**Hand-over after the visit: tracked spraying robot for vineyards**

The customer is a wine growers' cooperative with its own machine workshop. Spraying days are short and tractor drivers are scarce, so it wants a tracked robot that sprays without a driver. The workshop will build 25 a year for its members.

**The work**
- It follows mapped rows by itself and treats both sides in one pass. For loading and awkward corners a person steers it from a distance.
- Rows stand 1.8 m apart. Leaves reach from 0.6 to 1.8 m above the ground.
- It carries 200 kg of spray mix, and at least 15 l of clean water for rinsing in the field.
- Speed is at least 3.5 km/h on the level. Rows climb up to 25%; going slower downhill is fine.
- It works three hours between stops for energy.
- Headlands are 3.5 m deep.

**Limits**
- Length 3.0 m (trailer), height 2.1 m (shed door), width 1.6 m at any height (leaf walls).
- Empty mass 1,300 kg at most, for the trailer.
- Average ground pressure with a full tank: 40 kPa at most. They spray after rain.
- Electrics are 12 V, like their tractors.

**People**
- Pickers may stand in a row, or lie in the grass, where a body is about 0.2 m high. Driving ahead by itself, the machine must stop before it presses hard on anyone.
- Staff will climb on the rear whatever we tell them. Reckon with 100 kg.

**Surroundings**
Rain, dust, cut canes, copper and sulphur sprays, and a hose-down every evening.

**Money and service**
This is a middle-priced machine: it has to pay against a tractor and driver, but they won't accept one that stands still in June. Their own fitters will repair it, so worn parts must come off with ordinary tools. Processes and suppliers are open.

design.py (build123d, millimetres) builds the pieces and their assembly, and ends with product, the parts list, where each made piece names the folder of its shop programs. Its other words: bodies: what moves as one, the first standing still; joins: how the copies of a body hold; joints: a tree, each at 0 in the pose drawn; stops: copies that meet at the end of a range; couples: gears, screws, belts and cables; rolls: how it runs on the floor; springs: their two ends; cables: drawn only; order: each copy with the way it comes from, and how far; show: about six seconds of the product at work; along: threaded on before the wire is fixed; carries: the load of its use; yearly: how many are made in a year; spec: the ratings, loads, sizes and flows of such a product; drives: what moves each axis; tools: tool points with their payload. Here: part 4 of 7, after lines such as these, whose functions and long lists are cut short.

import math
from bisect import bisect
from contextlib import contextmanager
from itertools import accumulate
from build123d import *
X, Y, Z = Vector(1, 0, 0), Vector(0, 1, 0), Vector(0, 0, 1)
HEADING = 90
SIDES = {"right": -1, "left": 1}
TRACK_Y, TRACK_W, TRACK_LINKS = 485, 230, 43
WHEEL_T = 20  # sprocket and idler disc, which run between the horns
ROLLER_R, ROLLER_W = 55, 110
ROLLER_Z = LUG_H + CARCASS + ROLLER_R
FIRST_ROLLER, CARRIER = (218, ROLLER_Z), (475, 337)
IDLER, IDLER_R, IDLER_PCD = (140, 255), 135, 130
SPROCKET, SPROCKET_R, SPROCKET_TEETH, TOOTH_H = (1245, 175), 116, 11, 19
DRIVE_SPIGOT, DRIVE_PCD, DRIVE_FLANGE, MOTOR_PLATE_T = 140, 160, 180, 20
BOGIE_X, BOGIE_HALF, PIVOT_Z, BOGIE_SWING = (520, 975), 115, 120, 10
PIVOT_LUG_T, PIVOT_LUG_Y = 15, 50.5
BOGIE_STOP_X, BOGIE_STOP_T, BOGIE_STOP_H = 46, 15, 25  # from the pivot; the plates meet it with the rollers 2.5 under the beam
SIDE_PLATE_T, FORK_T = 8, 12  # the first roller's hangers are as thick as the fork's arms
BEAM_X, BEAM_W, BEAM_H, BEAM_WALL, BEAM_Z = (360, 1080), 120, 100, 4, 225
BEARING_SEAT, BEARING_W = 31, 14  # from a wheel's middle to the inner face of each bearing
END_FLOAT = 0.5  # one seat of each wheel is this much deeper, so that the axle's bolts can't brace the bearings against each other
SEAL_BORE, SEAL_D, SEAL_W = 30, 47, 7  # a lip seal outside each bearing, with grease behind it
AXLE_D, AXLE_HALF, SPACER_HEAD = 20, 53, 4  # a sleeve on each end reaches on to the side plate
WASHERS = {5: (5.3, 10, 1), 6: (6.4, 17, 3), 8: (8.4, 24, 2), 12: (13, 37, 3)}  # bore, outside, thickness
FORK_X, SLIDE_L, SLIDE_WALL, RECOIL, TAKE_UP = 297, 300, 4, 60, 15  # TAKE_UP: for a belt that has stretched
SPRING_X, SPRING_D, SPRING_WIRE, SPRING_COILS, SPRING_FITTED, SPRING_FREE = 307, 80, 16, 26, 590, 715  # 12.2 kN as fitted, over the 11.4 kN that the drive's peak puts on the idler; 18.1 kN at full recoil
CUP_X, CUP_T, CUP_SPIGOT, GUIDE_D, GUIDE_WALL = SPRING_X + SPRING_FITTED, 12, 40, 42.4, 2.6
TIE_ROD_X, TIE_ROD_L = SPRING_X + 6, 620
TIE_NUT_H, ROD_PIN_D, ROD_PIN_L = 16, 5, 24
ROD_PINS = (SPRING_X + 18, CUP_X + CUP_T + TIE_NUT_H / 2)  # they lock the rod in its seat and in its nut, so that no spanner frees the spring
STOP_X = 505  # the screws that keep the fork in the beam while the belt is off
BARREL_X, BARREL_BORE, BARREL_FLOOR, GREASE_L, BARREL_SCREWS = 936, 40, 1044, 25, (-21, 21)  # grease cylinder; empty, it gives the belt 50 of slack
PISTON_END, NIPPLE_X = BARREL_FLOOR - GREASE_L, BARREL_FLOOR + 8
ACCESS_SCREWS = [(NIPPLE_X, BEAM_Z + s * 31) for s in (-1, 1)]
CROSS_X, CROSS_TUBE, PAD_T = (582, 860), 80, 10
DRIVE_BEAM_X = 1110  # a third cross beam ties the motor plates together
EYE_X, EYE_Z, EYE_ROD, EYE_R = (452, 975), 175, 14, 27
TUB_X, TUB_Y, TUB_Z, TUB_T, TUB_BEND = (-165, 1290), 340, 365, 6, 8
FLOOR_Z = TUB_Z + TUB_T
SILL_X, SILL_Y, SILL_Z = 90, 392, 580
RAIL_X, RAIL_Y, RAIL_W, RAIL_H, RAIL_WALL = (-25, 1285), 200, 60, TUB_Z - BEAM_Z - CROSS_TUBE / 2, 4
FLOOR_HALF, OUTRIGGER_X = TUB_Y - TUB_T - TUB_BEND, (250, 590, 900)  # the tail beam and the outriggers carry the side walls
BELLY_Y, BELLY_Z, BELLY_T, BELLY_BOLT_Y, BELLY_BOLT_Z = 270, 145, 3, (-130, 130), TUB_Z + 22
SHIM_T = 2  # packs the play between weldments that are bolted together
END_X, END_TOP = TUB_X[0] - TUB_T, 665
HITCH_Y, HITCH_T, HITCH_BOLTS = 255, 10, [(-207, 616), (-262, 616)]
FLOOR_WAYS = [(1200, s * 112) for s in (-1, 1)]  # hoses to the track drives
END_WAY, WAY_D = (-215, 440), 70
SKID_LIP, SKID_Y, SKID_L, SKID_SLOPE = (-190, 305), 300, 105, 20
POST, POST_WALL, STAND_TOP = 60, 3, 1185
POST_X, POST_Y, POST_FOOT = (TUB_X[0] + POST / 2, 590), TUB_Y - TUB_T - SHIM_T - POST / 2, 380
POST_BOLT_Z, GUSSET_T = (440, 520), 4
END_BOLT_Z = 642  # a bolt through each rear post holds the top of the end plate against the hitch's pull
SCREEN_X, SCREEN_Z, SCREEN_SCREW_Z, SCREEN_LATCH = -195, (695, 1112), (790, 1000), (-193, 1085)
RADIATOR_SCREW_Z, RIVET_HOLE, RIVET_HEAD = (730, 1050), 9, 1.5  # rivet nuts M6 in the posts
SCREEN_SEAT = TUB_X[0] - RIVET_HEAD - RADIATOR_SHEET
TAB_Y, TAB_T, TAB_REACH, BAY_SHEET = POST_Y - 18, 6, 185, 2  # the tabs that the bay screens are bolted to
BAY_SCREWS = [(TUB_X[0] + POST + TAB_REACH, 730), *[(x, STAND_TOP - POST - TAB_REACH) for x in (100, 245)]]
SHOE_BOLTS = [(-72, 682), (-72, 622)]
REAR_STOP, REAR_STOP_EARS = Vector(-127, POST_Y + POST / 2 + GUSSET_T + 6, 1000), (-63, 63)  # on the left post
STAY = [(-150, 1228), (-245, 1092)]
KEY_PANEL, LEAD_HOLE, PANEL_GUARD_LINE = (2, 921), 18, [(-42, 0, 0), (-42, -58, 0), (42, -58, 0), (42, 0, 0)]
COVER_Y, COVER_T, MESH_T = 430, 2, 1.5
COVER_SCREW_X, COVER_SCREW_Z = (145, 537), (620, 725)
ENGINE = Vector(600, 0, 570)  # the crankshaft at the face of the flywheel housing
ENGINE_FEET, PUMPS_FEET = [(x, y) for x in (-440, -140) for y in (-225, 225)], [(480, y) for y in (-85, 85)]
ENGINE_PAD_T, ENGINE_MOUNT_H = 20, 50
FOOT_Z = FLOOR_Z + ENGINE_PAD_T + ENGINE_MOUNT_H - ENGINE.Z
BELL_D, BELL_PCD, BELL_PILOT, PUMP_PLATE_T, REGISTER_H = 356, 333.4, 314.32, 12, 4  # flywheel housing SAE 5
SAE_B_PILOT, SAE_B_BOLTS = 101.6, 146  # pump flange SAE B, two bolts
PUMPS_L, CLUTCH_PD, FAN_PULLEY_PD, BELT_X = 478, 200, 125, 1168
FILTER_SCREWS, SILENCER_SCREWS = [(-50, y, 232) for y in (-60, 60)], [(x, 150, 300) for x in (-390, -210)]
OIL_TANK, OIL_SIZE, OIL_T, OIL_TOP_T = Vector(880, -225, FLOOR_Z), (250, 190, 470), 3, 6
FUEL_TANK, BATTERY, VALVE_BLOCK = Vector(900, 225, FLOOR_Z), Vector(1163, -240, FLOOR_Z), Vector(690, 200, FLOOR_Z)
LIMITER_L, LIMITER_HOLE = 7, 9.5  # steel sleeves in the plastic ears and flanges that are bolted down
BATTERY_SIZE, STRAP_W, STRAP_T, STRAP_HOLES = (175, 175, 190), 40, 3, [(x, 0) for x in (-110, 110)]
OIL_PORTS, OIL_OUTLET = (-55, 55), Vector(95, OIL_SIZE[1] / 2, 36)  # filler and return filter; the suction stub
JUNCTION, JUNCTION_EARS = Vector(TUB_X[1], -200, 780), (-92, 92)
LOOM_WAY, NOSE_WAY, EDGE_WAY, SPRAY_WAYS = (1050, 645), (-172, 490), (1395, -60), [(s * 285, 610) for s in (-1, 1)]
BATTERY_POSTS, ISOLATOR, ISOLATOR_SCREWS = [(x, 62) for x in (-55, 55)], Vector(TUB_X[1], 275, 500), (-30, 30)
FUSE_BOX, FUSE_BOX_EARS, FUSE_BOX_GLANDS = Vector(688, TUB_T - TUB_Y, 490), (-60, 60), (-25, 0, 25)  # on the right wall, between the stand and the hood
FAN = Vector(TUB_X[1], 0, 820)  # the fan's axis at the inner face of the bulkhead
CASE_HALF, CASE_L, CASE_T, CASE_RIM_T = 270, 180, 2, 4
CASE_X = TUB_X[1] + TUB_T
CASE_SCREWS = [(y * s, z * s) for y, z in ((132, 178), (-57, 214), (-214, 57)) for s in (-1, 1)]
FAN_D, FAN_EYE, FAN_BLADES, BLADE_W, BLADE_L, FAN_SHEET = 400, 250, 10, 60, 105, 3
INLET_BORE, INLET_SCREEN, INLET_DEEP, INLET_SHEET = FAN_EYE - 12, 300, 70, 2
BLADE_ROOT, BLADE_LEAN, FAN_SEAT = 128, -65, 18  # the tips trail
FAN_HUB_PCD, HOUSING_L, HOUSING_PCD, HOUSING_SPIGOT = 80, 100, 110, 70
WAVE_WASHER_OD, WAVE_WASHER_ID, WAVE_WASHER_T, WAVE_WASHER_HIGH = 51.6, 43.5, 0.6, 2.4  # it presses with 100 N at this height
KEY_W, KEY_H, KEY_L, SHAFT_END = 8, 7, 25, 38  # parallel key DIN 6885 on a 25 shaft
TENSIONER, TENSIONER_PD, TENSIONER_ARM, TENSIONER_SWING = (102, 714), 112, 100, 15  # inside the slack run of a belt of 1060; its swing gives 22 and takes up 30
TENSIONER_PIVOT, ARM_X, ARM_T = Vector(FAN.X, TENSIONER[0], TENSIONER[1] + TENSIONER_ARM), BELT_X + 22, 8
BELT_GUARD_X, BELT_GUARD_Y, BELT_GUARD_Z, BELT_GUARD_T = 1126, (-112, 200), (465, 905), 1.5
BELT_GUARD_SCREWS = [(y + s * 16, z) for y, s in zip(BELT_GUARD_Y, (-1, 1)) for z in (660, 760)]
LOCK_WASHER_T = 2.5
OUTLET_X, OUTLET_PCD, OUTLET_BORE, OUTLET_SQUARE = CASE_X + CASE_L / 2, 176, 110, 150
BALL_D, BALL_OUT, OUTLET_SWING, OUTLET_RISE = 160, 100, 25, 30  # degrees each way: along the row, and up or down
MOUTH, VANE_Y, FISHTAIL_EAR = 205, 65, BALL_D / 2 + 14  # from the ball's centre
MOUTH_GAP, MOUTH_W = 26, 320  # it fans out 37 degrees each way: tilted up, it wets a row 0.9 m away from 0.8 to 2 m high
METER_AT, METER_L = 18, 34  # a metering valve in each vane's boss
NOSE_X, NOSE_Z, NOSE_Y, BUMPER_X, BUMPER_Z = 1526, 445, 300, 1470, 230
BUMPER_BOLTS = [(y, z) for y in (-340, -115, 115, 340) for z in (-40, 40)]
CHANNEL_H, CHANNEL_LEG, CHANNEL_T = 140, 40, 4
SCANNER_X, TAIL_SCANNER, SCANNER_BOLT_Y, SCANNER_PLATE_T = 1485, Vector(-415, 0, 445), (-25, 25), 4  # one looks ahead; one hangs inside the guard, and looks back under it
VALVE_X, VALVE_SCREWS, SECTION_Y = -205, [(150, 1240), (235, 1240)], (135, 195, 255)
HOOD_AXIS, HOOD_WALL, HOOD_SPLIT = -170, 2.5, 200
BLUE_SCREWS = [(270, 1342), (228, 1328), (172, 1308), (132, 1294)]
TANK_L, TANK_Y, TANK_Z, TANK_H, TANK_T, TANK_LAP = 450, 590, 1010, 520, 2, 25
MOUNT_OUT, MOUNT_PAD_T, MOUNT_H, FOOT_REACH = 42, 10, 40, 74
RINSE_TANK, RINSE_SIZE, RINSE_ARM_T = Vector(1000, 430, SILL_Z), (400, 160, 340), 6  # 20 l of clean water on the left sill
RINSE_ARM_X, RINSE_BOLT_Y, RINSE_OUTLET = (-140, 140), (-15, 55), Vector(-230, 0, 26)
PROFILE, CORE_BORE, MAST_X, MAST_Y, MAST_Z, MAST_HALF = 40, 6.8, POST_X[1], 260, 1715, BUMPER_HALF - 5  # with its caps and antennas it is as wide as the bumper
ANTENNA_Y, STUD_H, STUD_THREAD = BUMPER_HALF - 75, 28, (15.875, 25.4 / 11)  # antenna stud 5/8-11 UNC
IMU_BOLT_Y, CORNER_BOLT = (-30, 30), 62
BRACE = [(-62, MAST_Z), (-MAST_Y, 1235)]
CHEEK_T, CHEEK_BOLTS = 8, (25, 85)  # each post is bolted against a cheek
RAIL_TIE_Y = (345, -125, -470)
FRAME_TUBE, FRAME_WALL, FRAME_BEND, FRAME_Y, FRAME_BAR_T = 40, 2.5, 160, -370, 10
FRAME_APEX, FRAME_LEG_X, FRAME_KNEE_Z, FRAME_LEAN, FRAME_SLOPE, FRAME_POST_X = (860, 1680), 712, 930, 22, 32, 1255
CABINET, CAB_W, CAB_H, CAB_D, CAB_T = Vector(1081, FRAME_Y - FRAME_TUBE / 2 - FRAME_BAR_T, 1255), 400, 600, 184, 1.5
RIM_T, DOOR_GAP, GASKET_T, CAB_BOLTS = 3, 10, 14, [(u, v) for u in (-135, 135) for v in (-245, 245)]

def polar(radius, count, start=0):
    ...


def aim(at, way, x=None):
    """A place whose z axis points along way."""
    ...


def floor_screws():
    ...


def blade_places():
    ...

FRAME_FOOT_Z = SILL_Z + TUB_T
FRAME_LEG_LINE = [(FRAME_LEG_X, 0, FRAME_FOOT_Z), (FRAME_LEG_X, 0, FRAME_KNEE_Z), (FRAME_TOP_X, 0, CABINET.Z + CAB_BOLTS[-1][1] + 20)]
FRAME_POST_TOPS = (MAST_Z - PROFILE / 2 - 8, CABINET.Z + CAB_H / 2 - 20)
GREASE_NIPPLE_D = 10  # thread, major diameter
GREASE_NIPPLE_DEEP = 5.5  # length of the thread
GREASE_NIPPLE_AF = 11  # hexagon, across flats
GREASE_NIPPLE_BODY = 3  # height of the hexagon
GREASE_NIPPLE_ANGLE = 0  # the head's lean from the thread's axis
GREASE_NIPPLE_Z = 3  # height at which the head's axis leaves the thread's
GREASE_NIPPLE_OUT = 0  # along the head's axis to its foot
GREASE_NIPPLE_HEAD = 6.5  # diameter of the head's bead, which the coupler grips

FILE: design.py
def make_grease_nipple_nipple():
    lean = math.radians(GREASE_NIPPLE_ANGLE)
    along = (math.sin(lean), 0, math.cos(lean))
    with BuildPart() as nipple:
        Cylinder(GREASE_NIPPLE_D / 2, GREASE_NIPPLE_DEEP, align=(Align.CENTER, Align.CENTER, Align.MAX))
        chamfer(nipple.edges().group_by(Axis.Z)[0], 0.6)
        with BuildSketch():
            RegularPolygon(GREASE_NIPPLE_AF / 2, 6, major_radius=False, rotation=30)  # a flat faces +x
        extrude(amount=GREASE_NIPPLE_BODY)
        with BuildSketch(Plane(origin=(0, 0, GREASE_NIPPLE_Z), x_dir=(along[2], 0, -along[0]), z_dir=(0, -1, 0))):  # half the head
            f = GREASE_NIPPLE_OUT
            Polygon((0, 0), (3, 0), (3, f), (2.45, f + 1.4), (2.45, f + 2.8), (GREASE_NIPPLE_HEAD / 2, f + 3.8), (GREASE_NIPPLE_HEAD / 2, f + 4.9), (1.6, f + 7.5), (0, f + 7.5), align=None)
        revolve(axis=Axis((0, 0, GREASE_NIPPLE_Z), along))
        with Locations(Plane(origin=(0, 0, GREASE_NIPPLE_Z), x_dir=(along[2], 0, -along[0]), z_dir=along).offset(GREASE_NIPPLE_OUT + 7.5)):
            Cylinder(1, 1, mode=Mode.SUBTRACT)
            with Locations((0, 0, -0.9)):
                Sphere(0.9)  # the ball that closes it
        with Locations((0, 0, -GREASE_NIPPLE_DEEP)):
            Cylinder(1.25, GREASE_NIPPLE_DEEP + GREASE_NIPPLE_Z, align=(Align.CENTER, Align.CENTER, Align.MIN), mode=Mode.SUBTRACT)
    return nipple.part


WELD_ON_HINGE_L = 60  # length
WELD_ON_HINGE_D = 12  # barrel diameter
WELD_ON_HINGE_PIN = 7  # pin diameter
WELD_ON_HINGE_LIFT = 22  # height that the door lifts to come off
WELD_ON_HINGE_RING = 1  # thickness of the brass ring between the halves
WELD_ON_HINGE_NIPPLE = 0  # 1 if the upper half has a grease nipple M6, else 0


def weld_on_hinge_helper(side):
    """Half a barrel with its rounded end; side -1 is the lower half."""
    long = (WELD_ON_HINGE_L - WELD_ON_HINGE_RING) / 2
    with BuildPart() as half:
        with Locations(Location((0, side * (WELD_ON_HINGE_L - long) / 2, WELD_ON_HINGE_D / 2), (90, 0, 0))):
            Cylinder(WELD_ON_HINGE_D / 2, long)
        fillet(half.edges().filter_by(GeomType.CIRCLE).sort_by(lambda e: side * e.center().Y)[-1], WELD_ON_HINGE_D * 0.36)
    return half.part


def make_weld_on_hinge_lower_half():
    with BuildPart() as half:
        add(weld_on_hinge_helper(-1))
        with Locations(Location((0, (WELD_ON_HINGE_LIFT - WELD_ON_HINGE_RING) / 2, WELD_ON_HINGE_D / 2), (90, 0, 0))):
            Cylinder(WELD_ON_HINGE_PIN / 2, WELD_ON_HINGE_LIFT + WELD_ON_HINGE_RING)
        chamfer(half.edges().filter_by(GeomType.CIRCLE).sort_by(Axis.Y)[-1], WELD_ON_HINGE_PIN * 0.15)
    return half.part


def make_weld_on_hinge_upper_half():
    with BuildPart() as half:
        add(weld_on_hinge_helper(1))
        with Locations(Location((0, WELD_ON_HINGE_LIFT / 2, WELD_ON_HINGE_D / 2), (90, 0, 0))):
            Cylinder(WELD_ON_HINGE_PIN / 2 + 0.1, WELD_ON_HINGE_LIFT + 2, mode=Mode.SUBTRACT)
        if WELD_ON_HINGE_NIPPLE:
            with Locations((0, WELD_ON_HINGE_L / 4, WELD_ON_HINGE_D - 0.5)):
                Cylinder(3.8, 3.5, align=(Align.CENTER, Align.CENTER, Align.MIN))
                Cylinder(2.2, 8, align=(Align.CENTER, Align.CENTER, Align.MIN))
                with Locations((0, 0, 7)):
                    Cylinder(3.2, 2.5, align=(Align.CENTER, Align.CENTER, Align.MIN))
                Cylinder(1, 20, mode=Mode.SUBTRACT)  # the grease's way to the pin
    return half.part


def make_weld_on_hinge_ring():
    with BuildPart() as ring:
        with Locations(Location((0, 0, WELD_ON_HINGE_D / 2), (90, 0, 0))):
            Cylinder(WELD_ON_HINGE_D / 2, WELD_ON_HINGE_RING - 0.04)
            Cylinder(WELD_ON_HINGE_PIN / 2 + 0.1, WELD_ON_HINGE_RING, mode=Mode.SUBTRACT)
    return ring.part


EMERGENCY_STOP_D = 22  # threaded body in the hole
EMERGENCY_STOP_COLLAR = 29.5  # collar diameter
EMERGENCY_STOP_COLLAR_H = 11  # collar height
EMERGENCY_STOP_HEAD = 40  # mushroom head diameter
EMERGENCY_STOP_HEAD_H = 19  # head height
EMERGENCY_STOP_RISE = 39  # head's top above the panel, without a key
EMERGENCY_STOP_TRAVEL = 5  # travel to the latch
EMERGENCY_STOP_KEY_D = 0  # lock barrel in the head, 0 for twist release
EMERGENCY_STOP_PANEL = 2  # panel thickness that it is drawn for
EMERGENCY_STOP_MAX_PANEL = 5  # thickest panel
EMERGENCY_STOP_NUT = 29  # fixing ring diameter
EMERGENCY_STOP_NUT_H = 6  # fixing ring height
EMERGENCY_STOP_DEEP = 47  # depth behind the panel's front, without solder tabs
EMERGENCY_STOP_BLOCK_W = 10  # width of one contact block
EMERGENCY_STOP_BLOCK_L = 38  # length of the contact blocks
EMERGENCY_STOP_BLOCKS = 2  # contact blocks side by side
EMERGENCY_STOP_SCREW = 5.5  # head of a terminal screw, turned from behind (0: solder tabs)
EMERGENCY_STOP_TERM_W = 0  # solder tab's width (0: screw terminals)
EMERGENCY_STOP_TERM_T = 0  # solder tab's thickness
EMERGENCY_STOP_TERM_L = 0  # solder tab's length


def make_emergency_stop_body():
    with BuildPart() as body:
        Cylinder(EMERGENCY_STOP_COLLAR / 2, EMERGENCY_STOP_COLLAR_H, align=(Align.CENTER, Align.CENTER, Align.MIN))
        fillet(body.edges().group_by(Axis.Z)[-1], 1.2)
        Cylinder(EMERGENCY_STOP_D / 2, EMERGENCY_STOP_MAX_PANEL + EMERGENCY_STOP_NUT_H + 2, rotation=(180, 0, 0), align=(Align.CENTER, Align.CENTER, Align.MIN))
        with Locations((0, 0, EMERGENCY_STOP_COLLAR_H)):
            Cylinder(0.41 * EMERGENCY_STOP_D + 0.15, 2 * EMERGENCY_STOP_TRAVEL + 2, mode=Mode.SUBTRACT)  # the head's stem slides here
    return body.part


def make_emergency_stop_head():
    with BuildPart() as head:
        with Locations((0, 0, EMERGENCY_STOP_RISE - EMERGENCY_STOP_HEAD_H / 2)):
            Cylinder(EMERGENCY_STOP_HEAD / 2, EMERGENCY_STOP_HEAD_H)
        fillet(head.edges().group_by(Axis.Z)[-1], 0.5 * EMERGENCY_STOP_HEAD_H)
        fillet(head.edges().group_by(Axis.Z)[0], 1.5)
        with Locations((0, 0, EMERGENCY_STOP_COLLAR_H - 0.8)):
            Cylinder(0.41 * EMERGENCY_STOP_D, EMERGENCY_STOP_RISE - EMERGENCY_STOP_COLLAR_H - 2, align=(Align.CENTER, Align.CENTER, Align.MIN))
        if EMERGENCY_STOP_KEY_D:
            with Locations((0, 0, EMERGENCY_STOP_RISE - 1)):
                Cylinder(EMERGENCY_STOP_KEY_D / 2, 5, align=(Align.CENTER, Align.CENTER, Align.MIN))
            with Locations((0, 0, EMERGENCY_STOP_RISE + 4)):
                Box(2, 0.55 * EMERGENCY_STOP_KEY_D, 6, mode=Mode.SUBTRACT)  # keyway
        else:
            with BuildSketch(Plane.XY.offset(EMERGENCY_STOP_RISE)):  # arrows that show the way to turn
                for a in (0, 120, 240):
                    SlotArc(CenterArc((0, 0), 0.19 * EMERGENCY_STOP_HEAD, a, 60), 0.035 * EMERGENCY_STOP_HEAD)
                    with Locations(Location((0.19 * EMERGENCY_STOP_HEAD * math.cos(math.radians(a)), 0.19 * EMERGENCY_STOP_HEAD * math.sin(math.radians(a)), 0), (0, 0, a + 30))):
                        RegularPolygon(0.07 * EMERGENCY_STOP_HEAD, 3)
            extrude(amount=-0.7, mode=Mode.SUBTRACT)
    return head.part


def make_emergency_stop_nut():
    with BuildPart() as nut:
        with Locations((0, 0, -EMERGENCY_STOP_PANEL - EMERGENCY_STOP_NUT_H / 2)):
            Cylinder(EMERGENCY_STOP_NUT / 2, EMERGENCY_STOP_NUT_H)
            with PolarLocations(EMERGENCY_STOP_NUT / 2, 12):
                Cylinder(0.05 * EMERGENCY_STOP_NUT, EMERGENCY_STOP_NUT_H, mode=Mode.SUBTRACT)
            Cylinder(EMERGENCY_STOP_D / 2, EMERGENCY_STOP_NUT_H, mode=Mode.SUBTRACT)
    return nut.part


def make_emergency_stop_contacts():
    top = -EMERGENCY_STOP_MAX_PANEL - EMERGENCY_STOP_NUT_H - 2
    with BuildPart() as contacts:
        with Locations((0, 0, top - 3)):
            Box(EMERGENCY_STOP_COLLAR, EMERGENCY_STOP_COLLAR, 6)  # coupling on the body's end
        fillet(contacts.edges().filter_by(Axis.Z), 2)
        with Locations((0, 0, (top - 6 - EMERGENCY_STOP_DEEP) / 2)):
            with GridLocations(EMERGENCY_STOP_BLOCK_W, 0, EMERGENCY_STOP_BLOCKS, 1):
                Box(EMERGENCY_STOP_BLOCK_W - 0.3, EMERGENCY_STOP_BLOCK_L, EMERGENCY_STOP_DEEP + top - 6)
        if EMERGENCY_STOP_SCREW:
            with GridLocations(EMERGENCY_STOP_BLOCK_W, EMERGENCY_STOP_BLOCK_L, EMERGENCY_STOP_BLOCKS, 2):
                with Locations((0, 0, 8 - EMERGENCY_STOP_DEEP)):
                    Box(4.5, 12, 4.5, mode=Mode.SUBTRACT)  # the wire goes in at the block's end
            with GridLocations(EMERGENCY_STOP_BLOCK_W, EMERGENCY_STOP_BLOCK_L - 10, EMERGENCY_STOP_BLOCKS, 2):
                with Locations((0, 0, -EMERGENCY_STOP_DEEP)):
                    Cylinder(EMERGENCY_STOP_SCREW / 2 + 0.5, 6, mode=Mode.SUBTRACT)
                with Locations((0, 0, 2.2 - EMERGENCY_STOP_DEEP)):
                    Cylinder(EMERGENCY_STOP_SCREW / 2, 2.4)  # terminal screw, sunk
                with Locations((0, 0, 1 - EMERGENCY_STOP_DEEP)):
                    Box(EMERGENCY_STOP_SCREW, 1, 1.6, mode=Mode.SUBTRACT)
        else:
            with Locations((0, 0, -EMERGENCY_STOP_DEEP - EMERGENCY_STOP_TERM_L / 2)):
                with GridLocations(EMERGENCY_STOP_BLOCK_W, EMERGENCY_STOP_BLOCK_L - 1.6 * EMERGENCY_STOP_TERM_W, EMERGENCY_STOP_BLOCKS, 2):
                    Box(EMERGENCY_STOP_TERM_W, EMERGENCY_STOP_TERM_T, EMERGENCY_STOP_TERM_L)
    return contacts.part


# Layout: where each copy goes, what it moves with, what joins it, and from where it is put in

PLACES, BODIES, JOINS, JOINTS, STEPS = {}, {"frame": []}, [], [], [[]]
STOPS, SPRINGS, COUPLES, DRIVES, WHEELS = [], [], [], [], []


def world(v):
    return [round(c, 6) + 0.0 for c in Vector(v).rotate(Axis.Z, HEADING)]


def place(piece, where, body="frame"):
    names = []
    for spot in where if isinstance(where, list) else [where]:
        PLACES.setdefault(piece, []).append(Rot(0, 0, HEADING) * spot)
        names.append(f"{piece}-{len(PLACES[piece])}")
    BODIES.setdefault(body, []).extend(names)
    return names


def step(names, way, travel=150):
    """way: the side that the copies come from, or a list of moves from their place outward."""
    STEPS[-1].append({"put": names, "path": [world(move) for move in way]} if isinstance(way, list) else {"put": names, "from": world(way), "travel": travel})


def join(kind, names, partners):
    JOINS.extend([a, b, kind] for a in names for b in partners)


def put(piece, where, way, travel=150, body="frame", **joins):
    names = place(piece, where, body)
    step(names, way, travel)
    for kind, partners in joins.items():
        join(kind, names, partners)
    return names


def wind(piece, where, how, **joins):
    names = place(piece, where)
    STEPS[-1].append({"put": names, "in_place": how})
    for kind, partners in joins.items():
        join(kind, names, partners)
    return names


def screw(piece, spots, way, body="frame", path=None):
    """Screws or nuts whose heads look along way."""
    return put(piece, [aim(spot, way) for spot in spots], path or way, 12 + (int(piece.rpartition("x")[2]) if "x" in piece.split()[-1] else 30), body)


@contextmanager
def group(name, way, travel=400):
    STEPS.append([])
    yield
    steps = STEPS.pop()
    STEPS[-1].append({"group": name, "steps": steps})
    step([f"@{name}"], way, travel)


def joint(kind, name, on, at, axis, **more):
    JOINTS.append({"name": name, "type": kind, "on": on, "moves": name, "at": world(at), "axis": world(axis), **more})


def hinge(name, on, at, axis, **more):
    joint("hinge", name, on, at, axis, **more)


def bearing(size, where, way, inner_body, outer_body, seat, sunk=0):
    inner, outer = place(f"Bearing {size} inner", where, inner_body), place(f"Bearing {size} outer", where * Pos(0, 0, -sunk), outer_body)
    step(inner + outer, way, 140)
    join("press", outer, seat)


def on_washers(piece, spots, way, body="frame"):
    """Screws or nuts, each with a washer under it."""
    d = int(piece.rpartition("M")[2].partition("x")[0])
    put(f"Washer M{d}", [aim(spot, way) for spot in spots], way, 20, body)
    return screw(piece, [Vector(spot) + way * WASHERS[d][2] for spot in spots], way, body)


def wheel_on_axle(name, shell, centre, on, size=6204, float_side=0):
    """An axle and two bearings in a roller or a hub, which is packed with grease and sealed. The second ball bearing is pressed by both rings
    until it meets the axle's shoulder. The outer ring of a roller bearing goes to the floor of its seat, which is deeper on float_side."""
    bearing(size, aim(centre + Y * BEARING_SEAT, Y), Y, on, name, shell, END_FLOAT * (float_side > 0))
    put("Axle", aim(centre, Y), -Y, 150, on)
    bearing(size, aim(centre - Y * BEARING_SEAT, -Y), -Y, on, name, shell, END_FLOAT * (float_side < 0))
    for way in (Y, -Y):
        put("Wheel seal", aim(centre + way * (ROLLER_W / 2 - SEAL_W), way), way, 30, name, press=shell)
        put("Seal sleeve", aim(centre + way * (BEARING_SEAT + BEARING_W), way), way, 30, on)
    hinge(name, on, centre, Y)


def axle_bolts(centres, plate, body):
    """Each bolt goes in with locking compound and 80 Nm, and draws spacer, plate, sleeve and inner ring against the axle's shoulder.
    Plates that are welded stand on a gauge meanwhile, which leaves the wheel 0.2 to slide in with."""
    for way in (Y, -Y):
        faces = [c + way * (BEAM_W / 2 + plate) for c in centres]
        put("Axle spacer" if plate == SIDE_PLATE_T else "Long axle spacer", [aim(face, way) for face in faces], way, 50, body)
        screw("Bolt M12x40", [face + way * SPACER_HEAD for face in faces], way, body)


def roller(name, centre, on, way):
    with group(name, way, 200):
        shell = put("Roller", aim(centre, Y), Z, body=name)
        wheel_on_axle(name, shell, centre, on)
    return {name: shell[0]}


def weld_chassis():
    tub = put("Tub", Pos(), Z)
    rails = put("Chassis rail", [Pos(RAIL_X[0], s * RAIL_Y, TUB_Z - RAIL_H / 2) for s in (-1, 1)], -Z, weld=tub)
    put("Tail beam", Pos(RAIL_X[0] - RAIL_W / 2, 0, TUB_Z - RAIL_H / 2), -Z, weld=tub + rails)
    for s, rail in zip((-1, 1), rails):
        put("Outrigger", [Pos(x, 0, 0) * Rot(0, 0, 90 - 90 * s) for x in OUTRIGGER_X], -Z, weld=[*tub, rail])
    beams = put("Cross beam", [Pos(x, 0, BEAM_Z) for x in CROSS_X], -Z, weld=rails)
    tie = put("Drive beam", Pos(DRIVE_BEAM_X, 0, BEAM_Z), -Z, weld=rails)
    for side, s in SIDES.items():
        out, mid = Y * s, s * TRACK_Y
        with group(f"{side} track frame", out):
            beam = put("Track beam", Pos(0, mid, BEAM_Z) * Rot(90 + 90 * s, 0, 0), Z)
            web = put("Hanger web", Pos(0, mid, 0), -Z, weld=beam)
            for way in (out, -out):
                face = Y * mid + way * (BEAM_W / 2)
                pads = put("Beam pad", [Pos(face + way * (PAD_T / 2) + X * x + Z * BEAM_Z) for x in (*CROSS_X, EYE_X[1])[: 2 + (way == out)]], way, weld=beam)
                put("Roller hanger", Pos(face + way * (FORK_T / 2)), way, weld=beam + web)
                bracket = put("Carrier bracket", Pos(face + way * (SIDE_PLATE_T / 2)), way, weld=beam)
                if way == out:
                    for x, thick, base in zip(EYE_X, (SIDE_PLATE_T, PAD_T), (bracket, pads[2:])):
                        put("Lashing eye", Pos(face + way * (thick + EYE_ROD / 2) + X * x + Z * EYE_Z), way, weld=base)
                else:
                    JOINS.extend([a, b, "weld"] for a, b in zip(pads, beams))
                    put("Motor plate", Pos(face + way * (MOTOR_PLATE_T / 2)), way, weld=beam + tie)
            put("Beam mouth", Pos(0, mid, 0), Z, weld=beam)
            put("Beam end", Pos(BEAM_X[1], mid, BEAM_Z), X, 40, weld=beam)
            put("Pivot lug", [Pos(x, mid + k * PIVOT_LUG_Y, PIVOT_Z) for x in BOGIE_X for k in (-1, 1)], -Z, weld=beam)
            put("Bogie stop", [Pos(x + k * (BOGIE_STOP_X + BOGIE_STOP_T / 2), mid, BEAM_Z - BEAM_H / 2) for x in BOGIE_X for k in (-1, 1)], -Z, weld=beam)
    put("Battery stop", [Pos(BATTERY + Vector(-45, BATTERY_SIZE[1] / 2)), Pos(BATTERY.X - 45, TUB_T - TUB_Y, FLOOR_Z + 20)], Z, 300, weld=tub)
    put("Engine pad", [Pos(ENGINE.X + x, y, FLOOR_Z) for x, y in ENGINE_FEET + PUMPS_FEET], Z, 300, weld=tub)
    end = put("End plate", Pos(END_X, 0, 0), -X, weld=tub)
    put("Skid", Pos(SKID_LIP[0], 0, SKID_LIP[1]) * Rot(0, -SKID_SLOPE, 0), -Z, weld=tub)
    put("Hitch lug", [Pos(0, s * (HITCH_Y + SHIM_T + HITCH_T / 2), 0) for s in (-1, 1)], -X, weld=end)
    wall = put("Bulkhead", Pos(TUB_X[1], 0, 0), X, weld=tub)
    nose = put("Nose", Pos(), X, weld=wall)
    ribs = put("Nose rib", [Pos(0, s * (NOSE_Y - 15), 0) for s in (-1, 1)], -Z, weld=wall + nose)
    put("Bumper beam", Pos(BUMPER_X, 0, BUMPER_Z), X, weld=ribs)
    halves = [Pos(CASE_X, 0, FAN.Z) * Rot(turn, 0, 0) for turn in (180, 0)]
    volutes, case = put("Case half", halves, X, 250, weld=wall), []
    for s, half, own, other in zip((-1, 1), halves, volutes, volutes[::-1]):
        vane = put("Cut off", half, X, 250, weld=[*wall, own])
        case += vane + put("Outlet flange", aim((OUTLET_X, s * CASE_HALF, FAN.Z), Y * s, X), Y * s, weld=[*wall, *vane, other])
        put("Cover bracket", [Pos(x, 0, 0) * Rot(0, 0, 90 + 90 * s) for x in COVER_SCREW_X], Z, weld=tub)
    put("Case rim", Pos(CASE_X + CASE_L, 0, FAN.Z), X, weld=volutes + case)
    feet = put("Frame foot", [Pos(x, FRAME_Y, SILL_Z) for x in (POST_X[1], FRAME_LEG_X, FRAME_POST_X)], Z, weld=tub)
    put("Rinse arm", [Pos(RINSE_TANK + X * x) for x in RINSE_ARM_X], Z, weld=tub)
    tall = put("Tall frame post", Pos(POST_X[1], FRAME_Y, FRAME_FOOT_Z), Z, weld=feet[:1])
    short = put("Short frame post", Pos(FRAME_POST_X, FRAME_Y, FRAME_FOOT_Z), Z, weld=feet[2:])
    put("Frame tie", Pos(0, -TUB_Y, 0), Z, 900, weld=short + wall)
    leg = put("Frame leg", Pos(0, FRAME_Y, 0), Z, weld=feet[1:2])
    apex = Pos(FRAME_APEX[0], FRAME_Y, FRAME_APEX[1])
    first = put("Short rafter", apex * Rot(0, 0, 180) * Rot(0, FRAME_SLOPE, 0), -Y, weld=tall)
    put("Long rafter", apex * Rot(0, FRAME_SLOPE, 0), -Y, weld=short + first)
    for bar, v in (("Lower frame bar", CAB_BOLTS[0][1]), ("Upper frame bar", CAB_BOLTS[-1][1])):
        put(bar, Pos(CABINET + Y * FRAME_BAR_T + Z * v), -Y, weld=leg + short)
    for post, x, z in zip((tall, short), (POST_X[1], FRAME_POST_X), FRAME_POST_TOPS):
        put("Tube plug", Pos(x, FRAME_Y, z), Z, 30, press=post)
    lean = Z.rotate(Axis.Y, FRAME_LEAN)
    put("Tube plug", aim(Vector(FRAME_LEG_LINE[-1]) + Y * FRAME_Y, lean, Y), lean, 30, press=leg)


def fit_track(side, s):
    out, mid, fork, count = Y * s, s * TRACK_Y, f"{side} fork", 1 + (s > 0)

    def at(x, z, v=0):
        return Vector(x, mid + s * v, z)

    with group(f"{side} grease cylinder", -X, 800):
        put("Grease barrel", aim(at(BARREL_X, BEAM_Z), X, Z * s), Z)
        screw("Grease nipple", [at(NIPPLE_X, BEAM_Z, 30)], out)
        put("Grease charge", aim(at(PISTON_END, BEAM_Z), X), -X)  # it is pumped in once the belt is on, and sets the piston, which is drawn fixed
        with group(f"{side} piston", -X):
            put("Grease piston", aim(at(CUP_X + CUP_T, BEAM_Z), X), Z)
            put("Piston seal", aim(at(PISTON_END - 12.5, BEAM_Z), X), X, 30)
    screw("Bolt M8x20", [at(BEAM_X[1] + SIDE_PLATE_T, BEAM_Z + z) for z in BARREL_SCREWS], X)
    put("Access cover", Pos(0, mid + s * (BEAM_W / 2 + 1.5), 0), out)
    screw("Button screw M4x8", [at(x, z, BEAM_W / 2 + 3) for x, z in ACCESS_SCREWS], out)
    with group(fork, -X, 650):
        back = put("Fork back", Pos(at(FORK_X, BEAM_Z)), Z, body=fork)
        seat = put("Spring seat", aim(at(FORK_X, BEAM_Z), X, Y), X, body=fork, weld=back)
        guide = put("Spring guide", aim(at(SPRING_X, BEAM_Z), X, Y), X, body=fork, weld=seat)
        put("Fork slide", Pos(at(FORK_X, BEAM_Z)), X, 520, fork, weld=back)
        for way in (Y, -Y):
            put("Fork arm", Pos(Y * mid + way * (BEAM_W + FORK_T) / 2), way, body=fork, weld=back)
        tie = put("Tie rod", aim(at(TIE_ROD_X + TIE_ROD_L, BEAM_Z), X, Y), X, 520, fork)  # with locking compound
        put("Rod pin", aim(at(ROD_PINS[0], BEAM_Z - ROD_PIN_L / 2), Z), -Z, body=fork, press=seat + tie)
        spring = put("Recoil spring", aim(at(CUP_X, BEAM_Z), -X), X, 650)
        cup = put("Spring cup", aim(at(CUP_X, BEAM_Z), X), X, 100)  # the spring is shortened in a press until the nut is on
        nut = put("Tie nut", aim(at(CUP_X + CUP_T, BEAM_Z), X, Y), X, 42, fork)
        put("Rod pin", aim(at(ROD_PINS[1], BEAM_Z - ROD_PIN_L / 2), Z), -Z, body=fork, press=nut + tie)
        joint("slide", fork, "frame", at(FORK_X, BEAM_Z), X, range=[0, RECOIL])
        idler, centre = f"{side} idler", at(*IDLER)
        with group(idler, -X):
            hub = put("Idler hub", aim(centre, out, X), Z, body=idler)
            put("Idler disc", aim(centre, out, X), -out, body=idler)
            screw("Bolt M12x45", [centre + Vector(x, s * (WHEEL_T / 2 + 24), z) for x, z in polar(IDLER_PCD / 2, 6)], out, idler)
            wheel_on_axle(idler, hub, centre, fork, "NJ204", -s)
        axle_bolts([centre], FORK_T, fork)
    for way in (Y, -Y):
        screw("Bolt M8x20", [at(STOP_X, BEAM_Z) + way * (BEAM_W / 2 + SIDE_PLATE_T)], way)
    STOPS.extend({"joint": fork, "at": end, "between": piece + cup} for end, piece in ((0, nut), (RECOIL, guide)))
    SPRINGS.append({"copy": spring[0], "from": ["frame", world(at(CUP_X, BEAM_Z))], "to": [fork, world(at(SPRING_X, BEAM_Z))]})
    drive, centre = f"{side} sprocket", at(*SPROCKET)
    unit = place("Travel motor", aim(centre, out, X)) + place("Travel drum", aim(centre, out, X), drive)
    step(unit, out, 300)
    screw("Cap screw M10x35", [centre + Vector(x, -s * (BEAM_W / 2 + MOTOR_PLATE_T), z) for x, z in polar(DRIVE_PCD / 2, 8, 22.5)], -out, path=[out * -200, Z * -300])
    sprocket = put("Sprocket", aim(centre, out, X), out, body=drive)
    screw("Cap screw M10x40", [centre + Vector(x, s * WHEEL_T / 2, z) for x, z in polar(DRIVE_PCD / 2, 8)], out, drive)
    hinge(drive, "frame", centre, Y)
    rollers = roller(f"{side} first roller", at(*FIRST_ROLLER), "frame", -Z) | roller(f"{side} carrier roller", at(*CARRIER), "frame", Z)
    axle_bolts([at(*FIRST_ROLLER)], FORK_T, "frame")
    axle_bolts([at(*CARRIER)], SIDE_PLATE_T, "frame")
    for k, (end, x) in enumerate(zip(("rear", "front"), BOGIE_X)):
        bogie, pivot, centres = f"{side} {end} bogie", at(x, PIVOT_Z), [at(x + j * BOGIE_HALF, ROLLER_Z) for j in (-1, 1)]
        for j, way in enumerate((-Y, Y)):
            put("Pivot bush", aim(pivot + way * (PIVOT_LUG_Y + PIVOT_LUG_T / 2), way), way, 40, press=[f"Pivot lug-{4 * count + 2 * k + j - 3}"])
        put("Bogie plate", Pos(pivot + out * (BEAM_W + SIDE_PLATE_T) / 2), -Z, 200, bogie)
        put("Pivot pin", aim(pivot, Y), -out, body=bogie)
        plate = put("Bogie plate", Pos(pivot - out * (BEAM_W + SIDE_PLATE_T) / 2), [out * -9, Z * -200], body=bogie)
        hinge(bogie, "frame", pivot, Y, range=[-BOGIE_SWING, BOGIE_SWING], holds_by="load")
        for way in (Y, -Y):
            on_washers("Bolt M12x35", [pivot + way * (BEAM_W / 2 + SIDE_PLATE_T)], way, bogie)
        for j, centre in enumerate(centres):
            roller(f"{bogie} roller {j + 1}", centre, bogie, -Z)
            STOPS.append({"joint": bogie, "at": (1 - 2 * j) * BOGIE_SWING, "between": [*plate, f"Bogie stop-{4 * count + 2 * k + j - 3}"]})
        axle_bolts(centres, SIDE_PLATE_T, bogie)
    track = wind("Track", Pos(0, mid, 0), "wound")
    COUPLES.append({"follows": idler, "drive": drive, "between": [f"Idler disc-{count}", sprocket[0]], "belt": track[0]})
    DRIVES.append({"joint": drive, "by": unit, "rated": 480, "peak": 800, "speed": 510, "brake": True})
    COUPLES.extend({"follows": name, "drive": drive, "between": [shell, sprocket[0]], "belt": track[0]} for name, shell in rollers.items())
    WHEELS.append([drive, sprocket[0]])


def shaft_end(bolt, face, way, body):
    """A locked bolt that draws a keyed hub against its shoulder."""
    put("End washer", aim(face, way), way, body=body)
    put("Lock washer", aim(face + way * 5, way), way, 20, body)
    screw(bolt, [face + way * (5 + LOCK_WASHER_T)], way, body)


def fit_engine():
    feet, pumps = [ENGINE + Vector(x, y, FOOT_Z) for x, y in ENGINE_FEET + PUMPS_FEET], ENGINE + X * PUMP_PLATE_T
    screw("Engine mount", [p - Z * ENGINE_MOUNT_H for p in feet], Z)
    with group("power unit", Z, 1400):
        unit = place("Engine", Pos(ENGINE)) + place("Crankshaft", Pos(ENGINE), "engine")
        step(unit, Z)
        put("Pump plate", aim(ENGINE, X, Y), X)
        screw("Bolt M10x30", [pumps + Vector(0, y, z) for y, z in polar(BELL_PCD / 2, 8, 22.5)], X)
        step(place("Oil pumps", Pos(ENGINE)) + place("Pump shaft", Pos(ENGINE), "engine"), X)
        screw("Bolt M12x30", [pumps + Vector(15, y, z) for y, z in polar(SAE_B_BOLTS / 2, 2)], X)
        end = aim(pumps + X * PUMPS_L, X, Y)
        step(place("Clutch coil", end) + place("Clutch pulley", end, "engine"), X)  # the pulley turns with the engine only while the clutch is on
        screw("Cap screw M8x16", [pumps + Vector(PUMPS_L + 5, 0, 112)], X)
        shaft_end("Bolt M10x30", Vector(BELT_X + 12, 0, ENGINE.Z), X, "engine")
    screw("Bolt M12x25", [p + Z * 10 for p in feet], Z)
    put("Air filter", Pos(ENGINE), Z)
    screw("Cap screw M8x16", [ENGINE + p + Z * 4 for p in FILTER_SCREWS], Z)
    put("Silencer", Pos(ENGINE), Z)
    screw("Cap screw M8x20", [ENGINE + p + Z * 8 for p in SILENCER_SCREWS], Z)
    hinge("engine", "frame", ENGINE, X)
    DRIVES.append({"joint": "engine", "by": unit, "rated": 85, "peak": 105, "speed": 18000, "brake": False})


def fit_blower():
    def at(x):
        return aim(FAN + X * x, X, Z)

    with group("fan spindle", [X * -55, Z * 400]):
        housing = put("Fan housing", aim(FAN, X, Y), Z)
        put("Wave washer", at(-5 - WAVE_WASHER_HIGH), X, 40)
        bearing(6205, at(-5), X, "fan", "frame", [])
        shaft = put("Fan shaft", at(0), -X, 200, "fan")
        bearing(6205, at(-HOUSING_L), -X, "fan", "frame", housing)
        put("Key", [aim(FAN + Vector(x, 0, 8.5), Z, X) for x in (-HOUSING_L - 20, 30)], Z, 30, "fan")
        pulley = put("Fan pulley", aim(FAN - X * HOUSING_L, -X, Z), -X, 60, "fan")
        shaft_end("Bolt M10x25", FAN - X * (HOUSING_L + SHAFT_END + 2), -X, "fan")
    screw("Bolt M10x20", [FAN + Vector(TUB_T, y, z) for y, z in polar(HOUSING_PCD / 2, 6)], X)
    roll = Vector(BELT_X, *TENSIONER)
    with group("belt tensioner", [Y * 30, Z * 500]):
        step(place("Tensioner base", Pos(TENSIONER_PIVOT)) + place("Tensioner arm", Pos(TENSIONER_PIVOT), "tensioner arm"), Z)
        step(place("Tensioner spindle", aim(roll, X), "tensioner arm") + place("Tensioner wheel", aim(roll, X), "tensioner"), -X, 80)
        screw("Bolt M10x25", [(ARM_X + ARM_T, *TENSIONER)], X, "tensioner arm")
    screw("Bolt M12x25", [TENSIONER_PIVOT + X * TUB_T], X)
    hinge("tensioner arm", "frame", TENSIONER_PIVOT, X, range=[-TENSIONER_SWING, 0], holds_by="load")  # its spring holds it against the belt, and follows the engine on its rubber mounts
    hinge("tensioner", "tensioner arm", roll, X)
    with group("fan wheel", X):
        seat = at(10 + FAN_SEAT)
        disc = put("Fan disc", seat, Z, body="fan")
        blades = put("Fan blade", [seat * Pos(0, 0, FAN_SHEET) * blade for blade in blade_places()], X, body="fan", weld=disc)
        put("Fan ring", seat * Pos(0, 0, FAN_SHEET + BLADE_W), X, body="fan", weld=blades)
        put("Fan hub", at(10), -X, body="fan")
        screw("Bolt M8x16", [(seat * Pos(x, y, FAN_SHEET)).position for x, y in polar(FAN_HUB_PCD / 2, 6, 30)], X, "fan")
    shaft_end("Bolt M10x25", FAN + X * (12 + SHAFT_END), X, "fan")
    hinge("fan", "frame", FAN, X)
    belt = wind("Fan belt", aim((BELT_X, 0, 0), X, Y), "wound")  # endless: it is rolled on with the tensioner backed off
    COUPLES.append({"follows": "fan", "drive": "engine", "between": [pulley[0], "Clutch pulley-1"], "belt": belt[0]})
    face = CASE_X + CASE_L + CASE_RIM_T
    with group("fan cover", X):
        cover = put("Case cover", Pos(face, 0, FAN.Z), Z)
        put("Inlet ring", aim((face, 0, FAN.Z), -X), -X, weld=cover)
        put("Inlet screen", aim((face + 3 + INLET_DEEP, 0, FAN.Z), -X, Y), X, weld=cover)
    screw("Bolt M6x10", [(face + 3, y, FAN.Z + z) for y, z in CASE_SCREWS], X)
    for side, s in SIDES.items():
        out, outlet, centre = Y * s, f"{side} outlet", Vector(OUTLET_X, s * (CASE_HALF + BALL_OUT), FAN.Z)
        ball = put("Outlet ball", aim(centre, out, X), out)
        spots = [centre + Vector(x, s * (17 - BALL_OUT), z) for x, z in polar(OUTLET_PCD / 2, 4, 45)]
        put("Flange sleeve", [aim(p, out) for p in spots], out, 20)
        screw("Bolt M6x16", [p + out for p in spots], out)
        half = put("Fishtail half", aim(centre, out, -X), [X * -25, out * 250], body=outlet)
        vanes = put("Feed vane", [aim(centre + out * (MOUTH - 18) + Z * z, out, -X) for z in (-VANE_Y, VANE_Y)], X, body=outlet)
        put("Fishtail half", aim(centre, out, X), X, body=outlet)
        for bolt, wide, spots in (("Cap screw M6x25", 7, [Z * (k * FISHTAIL_EAR) + out * 2 for k in (-1, 1)]), ("Cap screw M6x45", MOUTH_GAP / 2 + 4, [Z * (k * VANE_Y) + out * (MOUTH - 18) for k in (-1, 1)])):
            screw(bolt, [centre + p + X * wide for p in spots], X, outlet)
            screw("Nut M6", [centre + p - X * wide for p in spots], -X, outlet)
        for vane, z in zip(vanes, (-VANE_Y, VANE_Y)):
            boss = centre + out * (MOUTH + 10) + Vector(-METER_AT, 0, z)
            put("Threaded insert", aim(boss, -X), -X, 30, outlet, press=[vane])
            screw("Metering valve", [boss], -X, outlet)
        joint("ball", outlet, "frame", centre, -Y, range={"tilt": [-OUTLET_SWING, OUTLET_SWING], "lean": [-OUTLET_RISE, OUTLET_RISE], "turn": [-180, 180]}, holds_by=half + ball)

def fit_guards():
    put("Belly guard", Pos(), -Z, 300)
    screw("Bolt M8x12", [(CASE_X + BELLY_T, y, BELLY_BOLT_Z) for y in BELLY_BOLT_Y], X, path=[X * 20, Z * -300])
    screw("Bolt M8x12", [(DRIVE_BEAM_X, y, BEAM_Z - CROSS_TUBE / 2 - BELLY_T) for y in BELLY_BOLT_Y], -Z)
    put("Scanner", Pos(SCANNER_X, 0, NOSE_Z), X)
    screw("Cap screw M6x16", [(SCANNER_X, y, NOSE_Z - TUB_T) for y in SCANNER_BOLT_Y], -Z)
    put("Safety edge", Pos(BUMPER_X, 0, BUMPER_Z), X)
    screw("Bolt M8x16", [(BUMPER_X - CHANNEL_T, y, BUMPER_Z + z) for y, z in BUMPER_BOLTS], -X, path=[X * -60, Z * -240])
    put("Belt guard", Pos(), Z, 500)
    screw("Bolt M6x8", [(FAN.X - BELT_GUARD_T, y, z) for y, z in BELT_GUARD_SCREWS], -X, path=[X * -20, Z * 600])


def fill_bay():
    oil, fuel, strap, valves = floor_screws()
    put("Hose grommet", [Pos(x, y, FLOOR_Z) for x, y in FLOOR_WAYS], Z, 30, snap=["Tub-1"])
    put("Hose grommet", aim((END_X, *END_WAY), -X), -X, 30, snap=["End plate-1"])
    put("Hose grommet", [aim((TUB_X[1], *way), -X) for way in (NOSE_WAY, *SPRAY_WAYS)], -X, 30, snap=["Bulkhead-1"])
    put("Hose grommet", Pos(*EDGE_WAY, NOSE_Z), Z, 30, snap=["Nose-1"])
    with group("oil tank", Z, 1400):
        shell = put("Oil tank shell", Pos(OIL_TANK), Z)
        sides = put("Oil tank side", Pos(OIL_TANK - Y * (OIL_SIZE[1] / 2 - 2 * OIL_T)), -Y, weld=shell)
        put("Oil tank top", Pos(OIL_TANK + Z * OIL_SIZE[2]), Z, weld=shell + sides)
        put("Oil tank base", Pos(OIL_TANK), -Z, weld=shell + sides)
        put("Oil stub", aim(OIL_TANK + OIL_OUTLET, Y), Y, weld=shell)
        for piece, x in zip(("Oil filler", "Oil filter"), OIL_PORTS):
            put(piece, Pos(OIL_TANK + Vector(x, 0, OIL_SIZE[2])), Z, 200)
            screw("Cap screw M6x12", [OIL_TANK + Vector(x, y, OIL_SIZE[2] + 5) for y in (-38, 38)], Z)
    screw("Bolt M6x10", [p + Z * 4 for p in oil], Z)
    put("Fuel tank", Pos(FUEL_TANK), Z, 600)
    put("Flange sleeve", [Pos(p + Z * LIMITER_L) for p in fuel], Z, 20)
    put("Valve block", Pos(VALVE_BLOCK), Z, 600)
    screw("Bolt M6x16", [p + Z * 8 for p in fuel + valves], Z)
    battery = put("Battery", Pos(BATTERY), Z, 1400)
    put("Battery strap", Pos(BATTERY), Z, 1400)
    screw("Bolt M6x10", [p + Z * 3 for p in strap], Z)
    put("Battery fuse", Pos(BATTERY + Vector(*BATTERY_POSTS[0], BATTERY_SIZE[2])), Z, 40, clamp=battery)
    step(place("Isolator", aim(ISOLATOR, X, Y)), -X, 40)
    screw("Bolt M6x16", [ISOLATOR + Vector(TUB_T, y, 0) for y in ISOLATOR_SCREWS], X)
    put("Isolator key", aim(ISOLATOR, X, Y), X, 40, "isolator")
    hinge("isolator", "frame", ISOLATOR, X, range=[0, 90], holds_by=["Isolator-1", "Isolator key-1"])
    put("Junction box", Pos(JUNCTION), Z, 400)
    screw("Cap screw M6x12", [JUNCTION + Vector(-6, 0, z) for z in JUNCTION_EARS], -X, path=[X * -75, Z * 500])


def fit_mast():
    """Each head or nut that lies on a slot of the profile has a wide washer."""
    top, half = MAST_Z + PROFILE / 2, PROFILE / 2
    put("Mast post", [Pos(MAST_X, s * MAST_Y, STAND_TOP) for s in (-1, 1)], Z)
    for way in (Y, -Y):
        spots = [X * MAST_X + way * MAST_Y + Z * (STAND_TOP + z) for z in CHEEK_BOLTS]
        screw("Cap screw M8x65", [p + way * (half + CHEEK_T) for p in spots], way)
        on_washers("Nut M8", [p - way * half for p in spots], -way)
    rail = put("Mast rail", Pos(MAST_X, 0, MAST_Z), Z)
    on_washers("Cap screw M8x65", [(MAST_X, s * MAST_Y, top) for s in (-1, 1)], Z)
    put("Corner plate", [Pos(MAST_X + half, s * MAST_Y, MAST_Z) for s in (-1, 1)], X)
    corners = [(s * MAST_Y - u, MAST_Z - v) for s in (-1, 1) for u, v in ((CORNER_BOLT, 0), (0, CORNER_BOLT))]
    on_washers("Cap screw M6x55", [(MAST_X - half, y, z) for y, z in corners], -X)
    screw("Nut M6", [(MAST_X + half + 4, y, z) for y, z in corners], X)
    put("Mast brace", Pos(MAST_X - half, 0, 0), -X)
    screw("Cap screw M6x55", [(MAST_X - half - 4, y, z) for y, z in BRACE], -X)
    on_washers("Nut M6", [(MAST_X + half, y, z) for y, z in BRACE], X)
    put("Antenna stud", [Pos(MAST_X, s * ANTENNA_Y, top) for s in (-1, 1)], Z)
    on_washers("Cap screw M8x55", [(MAST_X, s * ANTENNA_Y, top - PROFILE) for s in (-1, 1)], -Z)
    put("Antenna", [Pos(MAST_X, s * ANTENNA_Y, top + STUD_H) for s in (-1, 1)], Z, 40)
    put("Inertial unit", Pos(MAST_X, 0, top), Z)
    on_washers("Cap screw M6x55", [(MAST_X, y, top - PROFILE) for y in IMU_BOLT_Y], -Z)
    for way in (Y, -Y):
        put("Rail cap", aim(Vector(MAST_X, 0, MAST_Z) + way * MAST_HALF, way, X), way, 30, press=rail)
    wind("Rail tie", [Pos(MAST_X, y, MAST_Z) for y in RAIL_TIE_Y], "tied", tie=rail)


def fit_bay_screen(side, s):
    out, face = Y * s, Vector(KEY_PANEL[0], s * (TAB_Y + BAY_SHEET), KEY_PANEL[1])
    with group(f"{side} bay screen", [out * 10, X * 125, out * 65, X * -600]):
        screen = put("Bay screen", Pos(0, s * (TAB_Y + BAY_SHEET / 2), 0), Z)
        put("Screen grommet", aim(face, out), out, 20, snap=screen)
        if s < 0:
            put("Panel guard", Pos(face - Z * 70), out, weld=screen)
            button = face + Vector(18, -56, -14)
            step(place("Key panel", aim(face, out, X)) + place("Panel stop", aim(button, out, X), "engine stop"), out)
            joint("slide", "engine stop", "frame", button, -out, range=[0, EMERGENCY_STOP_TRAVEL])
            screw("Cap screw M6x12", [face - out * BAY_SHEET + Z * (k * 38) for k in (-1, 1)], -out)
    screw("Bolt M6x10", [(x, face.Y, z) for x, z in BAY_SCREWS], out)


def fit_stand():
    level, outer = STAND_TOP - POST / 2, POST_Y + POST / 2
    station, button = aim(REAR_STOP, Y, -X), REAR_STOP + Vector(0, 63, 22)
    with group("stand", Z, 1500):
        beams = put("Stand beam", Pos(POST_X[0], 0, level), Z)
        rails = put("Stand rail", [Pos(0, s * POST_Y, level) for s in (-1, 1)], X, weld=beams)
        beams = beams + put("Stand beam", Pos(POST_X[1], 0, level), X, weld=rails)
        put("Mast cheek", [Pos(MAST_X, s * (MAST_Y + (PROFILE + CHEEK_T) / 2), STAND_TOP) for s in (-1, 1)], Z, weld=beams[1:])
        near, far = (put(piece, [Pos(x, s * POST_Y, 0) for s in (-1, 1)], -Z, weld=[beam]) for piece, x, beam in zip(("Screen post", "Stand post"), POST_X, beams))
        for x, posts in zip(POST_X, (near, far)):
            for s, post in zip((-1, 1), posts):
                put("Post sleeve", [aim((x, s * outer, z), Y * -s) for z in POST_BOLT_Z], Y * s, weld=[post])
        for s, post, rail in zip((-1, 1), near, rails):
            put("Post sleeve", aim((TUB_X[0], s * POST_Y, END_BOLT_Z), X), -X, weld=[post])
            gusset = put("Stand gusset", Pos(0, s * (outer + GUSSET_T / 2), 0), Y * s, weld=[post, rail])
            put("Stand band", Pos(0, s * (outer + 1.5 * GUSSET_T), 0), Y * s, weld=gusset)
            put("Post shoe", Pos(0, s * (outer + GUSSET_T + 3), 0), Y * s, weld=gusset)
            put("Mount pad", [Pos(x, s * POST_Y, STAND_TOP) for x in (-MOUNT_OUT, TANK_L + MOUNT_OUT)], Z, weld=[rail])
            for (x, z), root, base in zip(BAY_SCREWS, (-X, Z, Z), (post, rail, rail)):
                put("Screen tab", aim((x, s * TAB_Y, z), Y * s, root), -root, 40, weld=[base])
        put("Stop plate", station, Y, weld=gusset)
        put("Valve bracket", Pos(), Z, weld=beams[:1])
        put("Stay lug", Pos(), Z, weld=beams[:1])
        for s, post in zip((-1, 1), near):
            put("Rivet nut", [aim((TUB_X[0], s * POST_Y, z), -X) for z in SCREEN_SCREW_Z + RADIATOR_SCREW_Z], -X, 30, crimp=[post])
            screw("Bolt M12x25", [(x, s * (outer + GUSSET_T + 6), z) for x, z in SHOE_BOLTS], Y * s)
            screw("Nut M12", [(x, s * (outer + GUSSET_T), z) for x, z in SHOE_BOLTS], Y * -s)
        fit_mast()
    for s in (-1, 1):
        screw("Bolt M12x90", [(TUB_X[0] + POST, s * POST_Y, END_BOLT_Z)], X, path=[X * 115, Z * 200, Y * (400 * s)])
        screw("Nut M12", [(END_X, s * POST_Y, END_BOLT_Z)], -X)
    for way in (Y, -Y):
        spots = [Vector(x, 0, z) for x in POST_X for z in POST_BOLT_Z]
        for x, path in zip(POST_X, ([X * 110, way * -95, Z * 1500], [X * 75, Z * 300, way * 400])):
            put("Post shim", Pos(X * x + way * (outer + SHIM_T / 2)), path)
        screw("Bolt M12x90", [p + way * TUB_Y for p in spots], way)
        screw("Nut M12", [p + way * (outer - POST) for p in spots[:2]], -way, path=[way * -28, X * 110, Z * 1500])
        screw("Nut M12", [p + way * (outer - POST) for p in spots[2:]], -way, path=[way * -28, Z * 200, X * 70, way * 400])
    put("Engine fuse box", Pos(FUSE_BOX), [Y * 30, Z * 400])
    screw("Cap screw M6x12", [FUSE_BOX + Vector(0, 6, z) for z in FUSE_BOX_EARS], Y, path=[Y * 70, Z * 400])
    put("Radiator", Pos(), -X, 400)
    screw("Cap screw M6x20", [(SCREEN_SEAT, s * POST_Y, z) for s in (-1, 1) for z in RADIATOR_SCREW_Z], -X)
    for side, s in SIDES.items():
        fit_bay_screen(side, s)
    step(place("Stop station", station) + place("Station stop", aim(button, Y, X), "rear stop"), Y)
    joint("slide", "rear stop", "frame", button, -Y, range=[0, EMERGENCY_STOP_TRAVEL])
    screw("Bolt M6x8", [REAR_STOP + Vector(0, 3, z) for z in REAR_STOP_EARS], Y)
    with group("radiator screen", -X):
        put("Radiator screen", Pos(), Z)
        put("Screen stay", Pos(SCREEN_X, 0, 0), -X)
        screw("Bolt M6x16", [(SCREEN_X - 4, *STAY[1])], -X)
        screw("Nut M6", [(SCREEN_X + 2, *STAY[1])], X)
    screw("Bolt M6x10", [(SCREEN_X - 4, *STAY[0])], -X)
    screw("Bolt M6x20", [(SCREEN_SEAT - 2, s * POST_Y, z) for s in (-1, 1) for z in SCREEN_SCREW_Z], -X)
    screw("Wing screw M6x12", [(SCREEN_X, *SCREEN_LATCH)], -X)
    for s, cover in ((-1, "Right cover"), (1, "Left cover")):
        put("Cover mesh", Pos(0, s * (COVER_Y - COVER_T - MESH_T / 2), 0), Y * s)
        put(cover, Pos(0, s * (COVER_Y - COVER_T), 0), Y * s)
        screw("Button screw M6x10", [(x, s * COVER_Y, z) for x in COVER_SCREW_X for z in COVER_SCREW_Z], Y * s)
    put("Spray valves", Pos(VALVE_X + 5, 0, 0), X)
    screw("Bolt M8x16", [(VALVE_X, y, z) for y, z in VALVE_SCREWS], -X)
    for piece in ("Blue hood left", "Blue hood right"):
        put(piece, Pos(HOOD_AXIS, 0, 0), Z, 250)
    screw("Cap screw M5x16", [(VALVE_X - 8, y, z) for y, z in BLUE_SCREWS], -X)
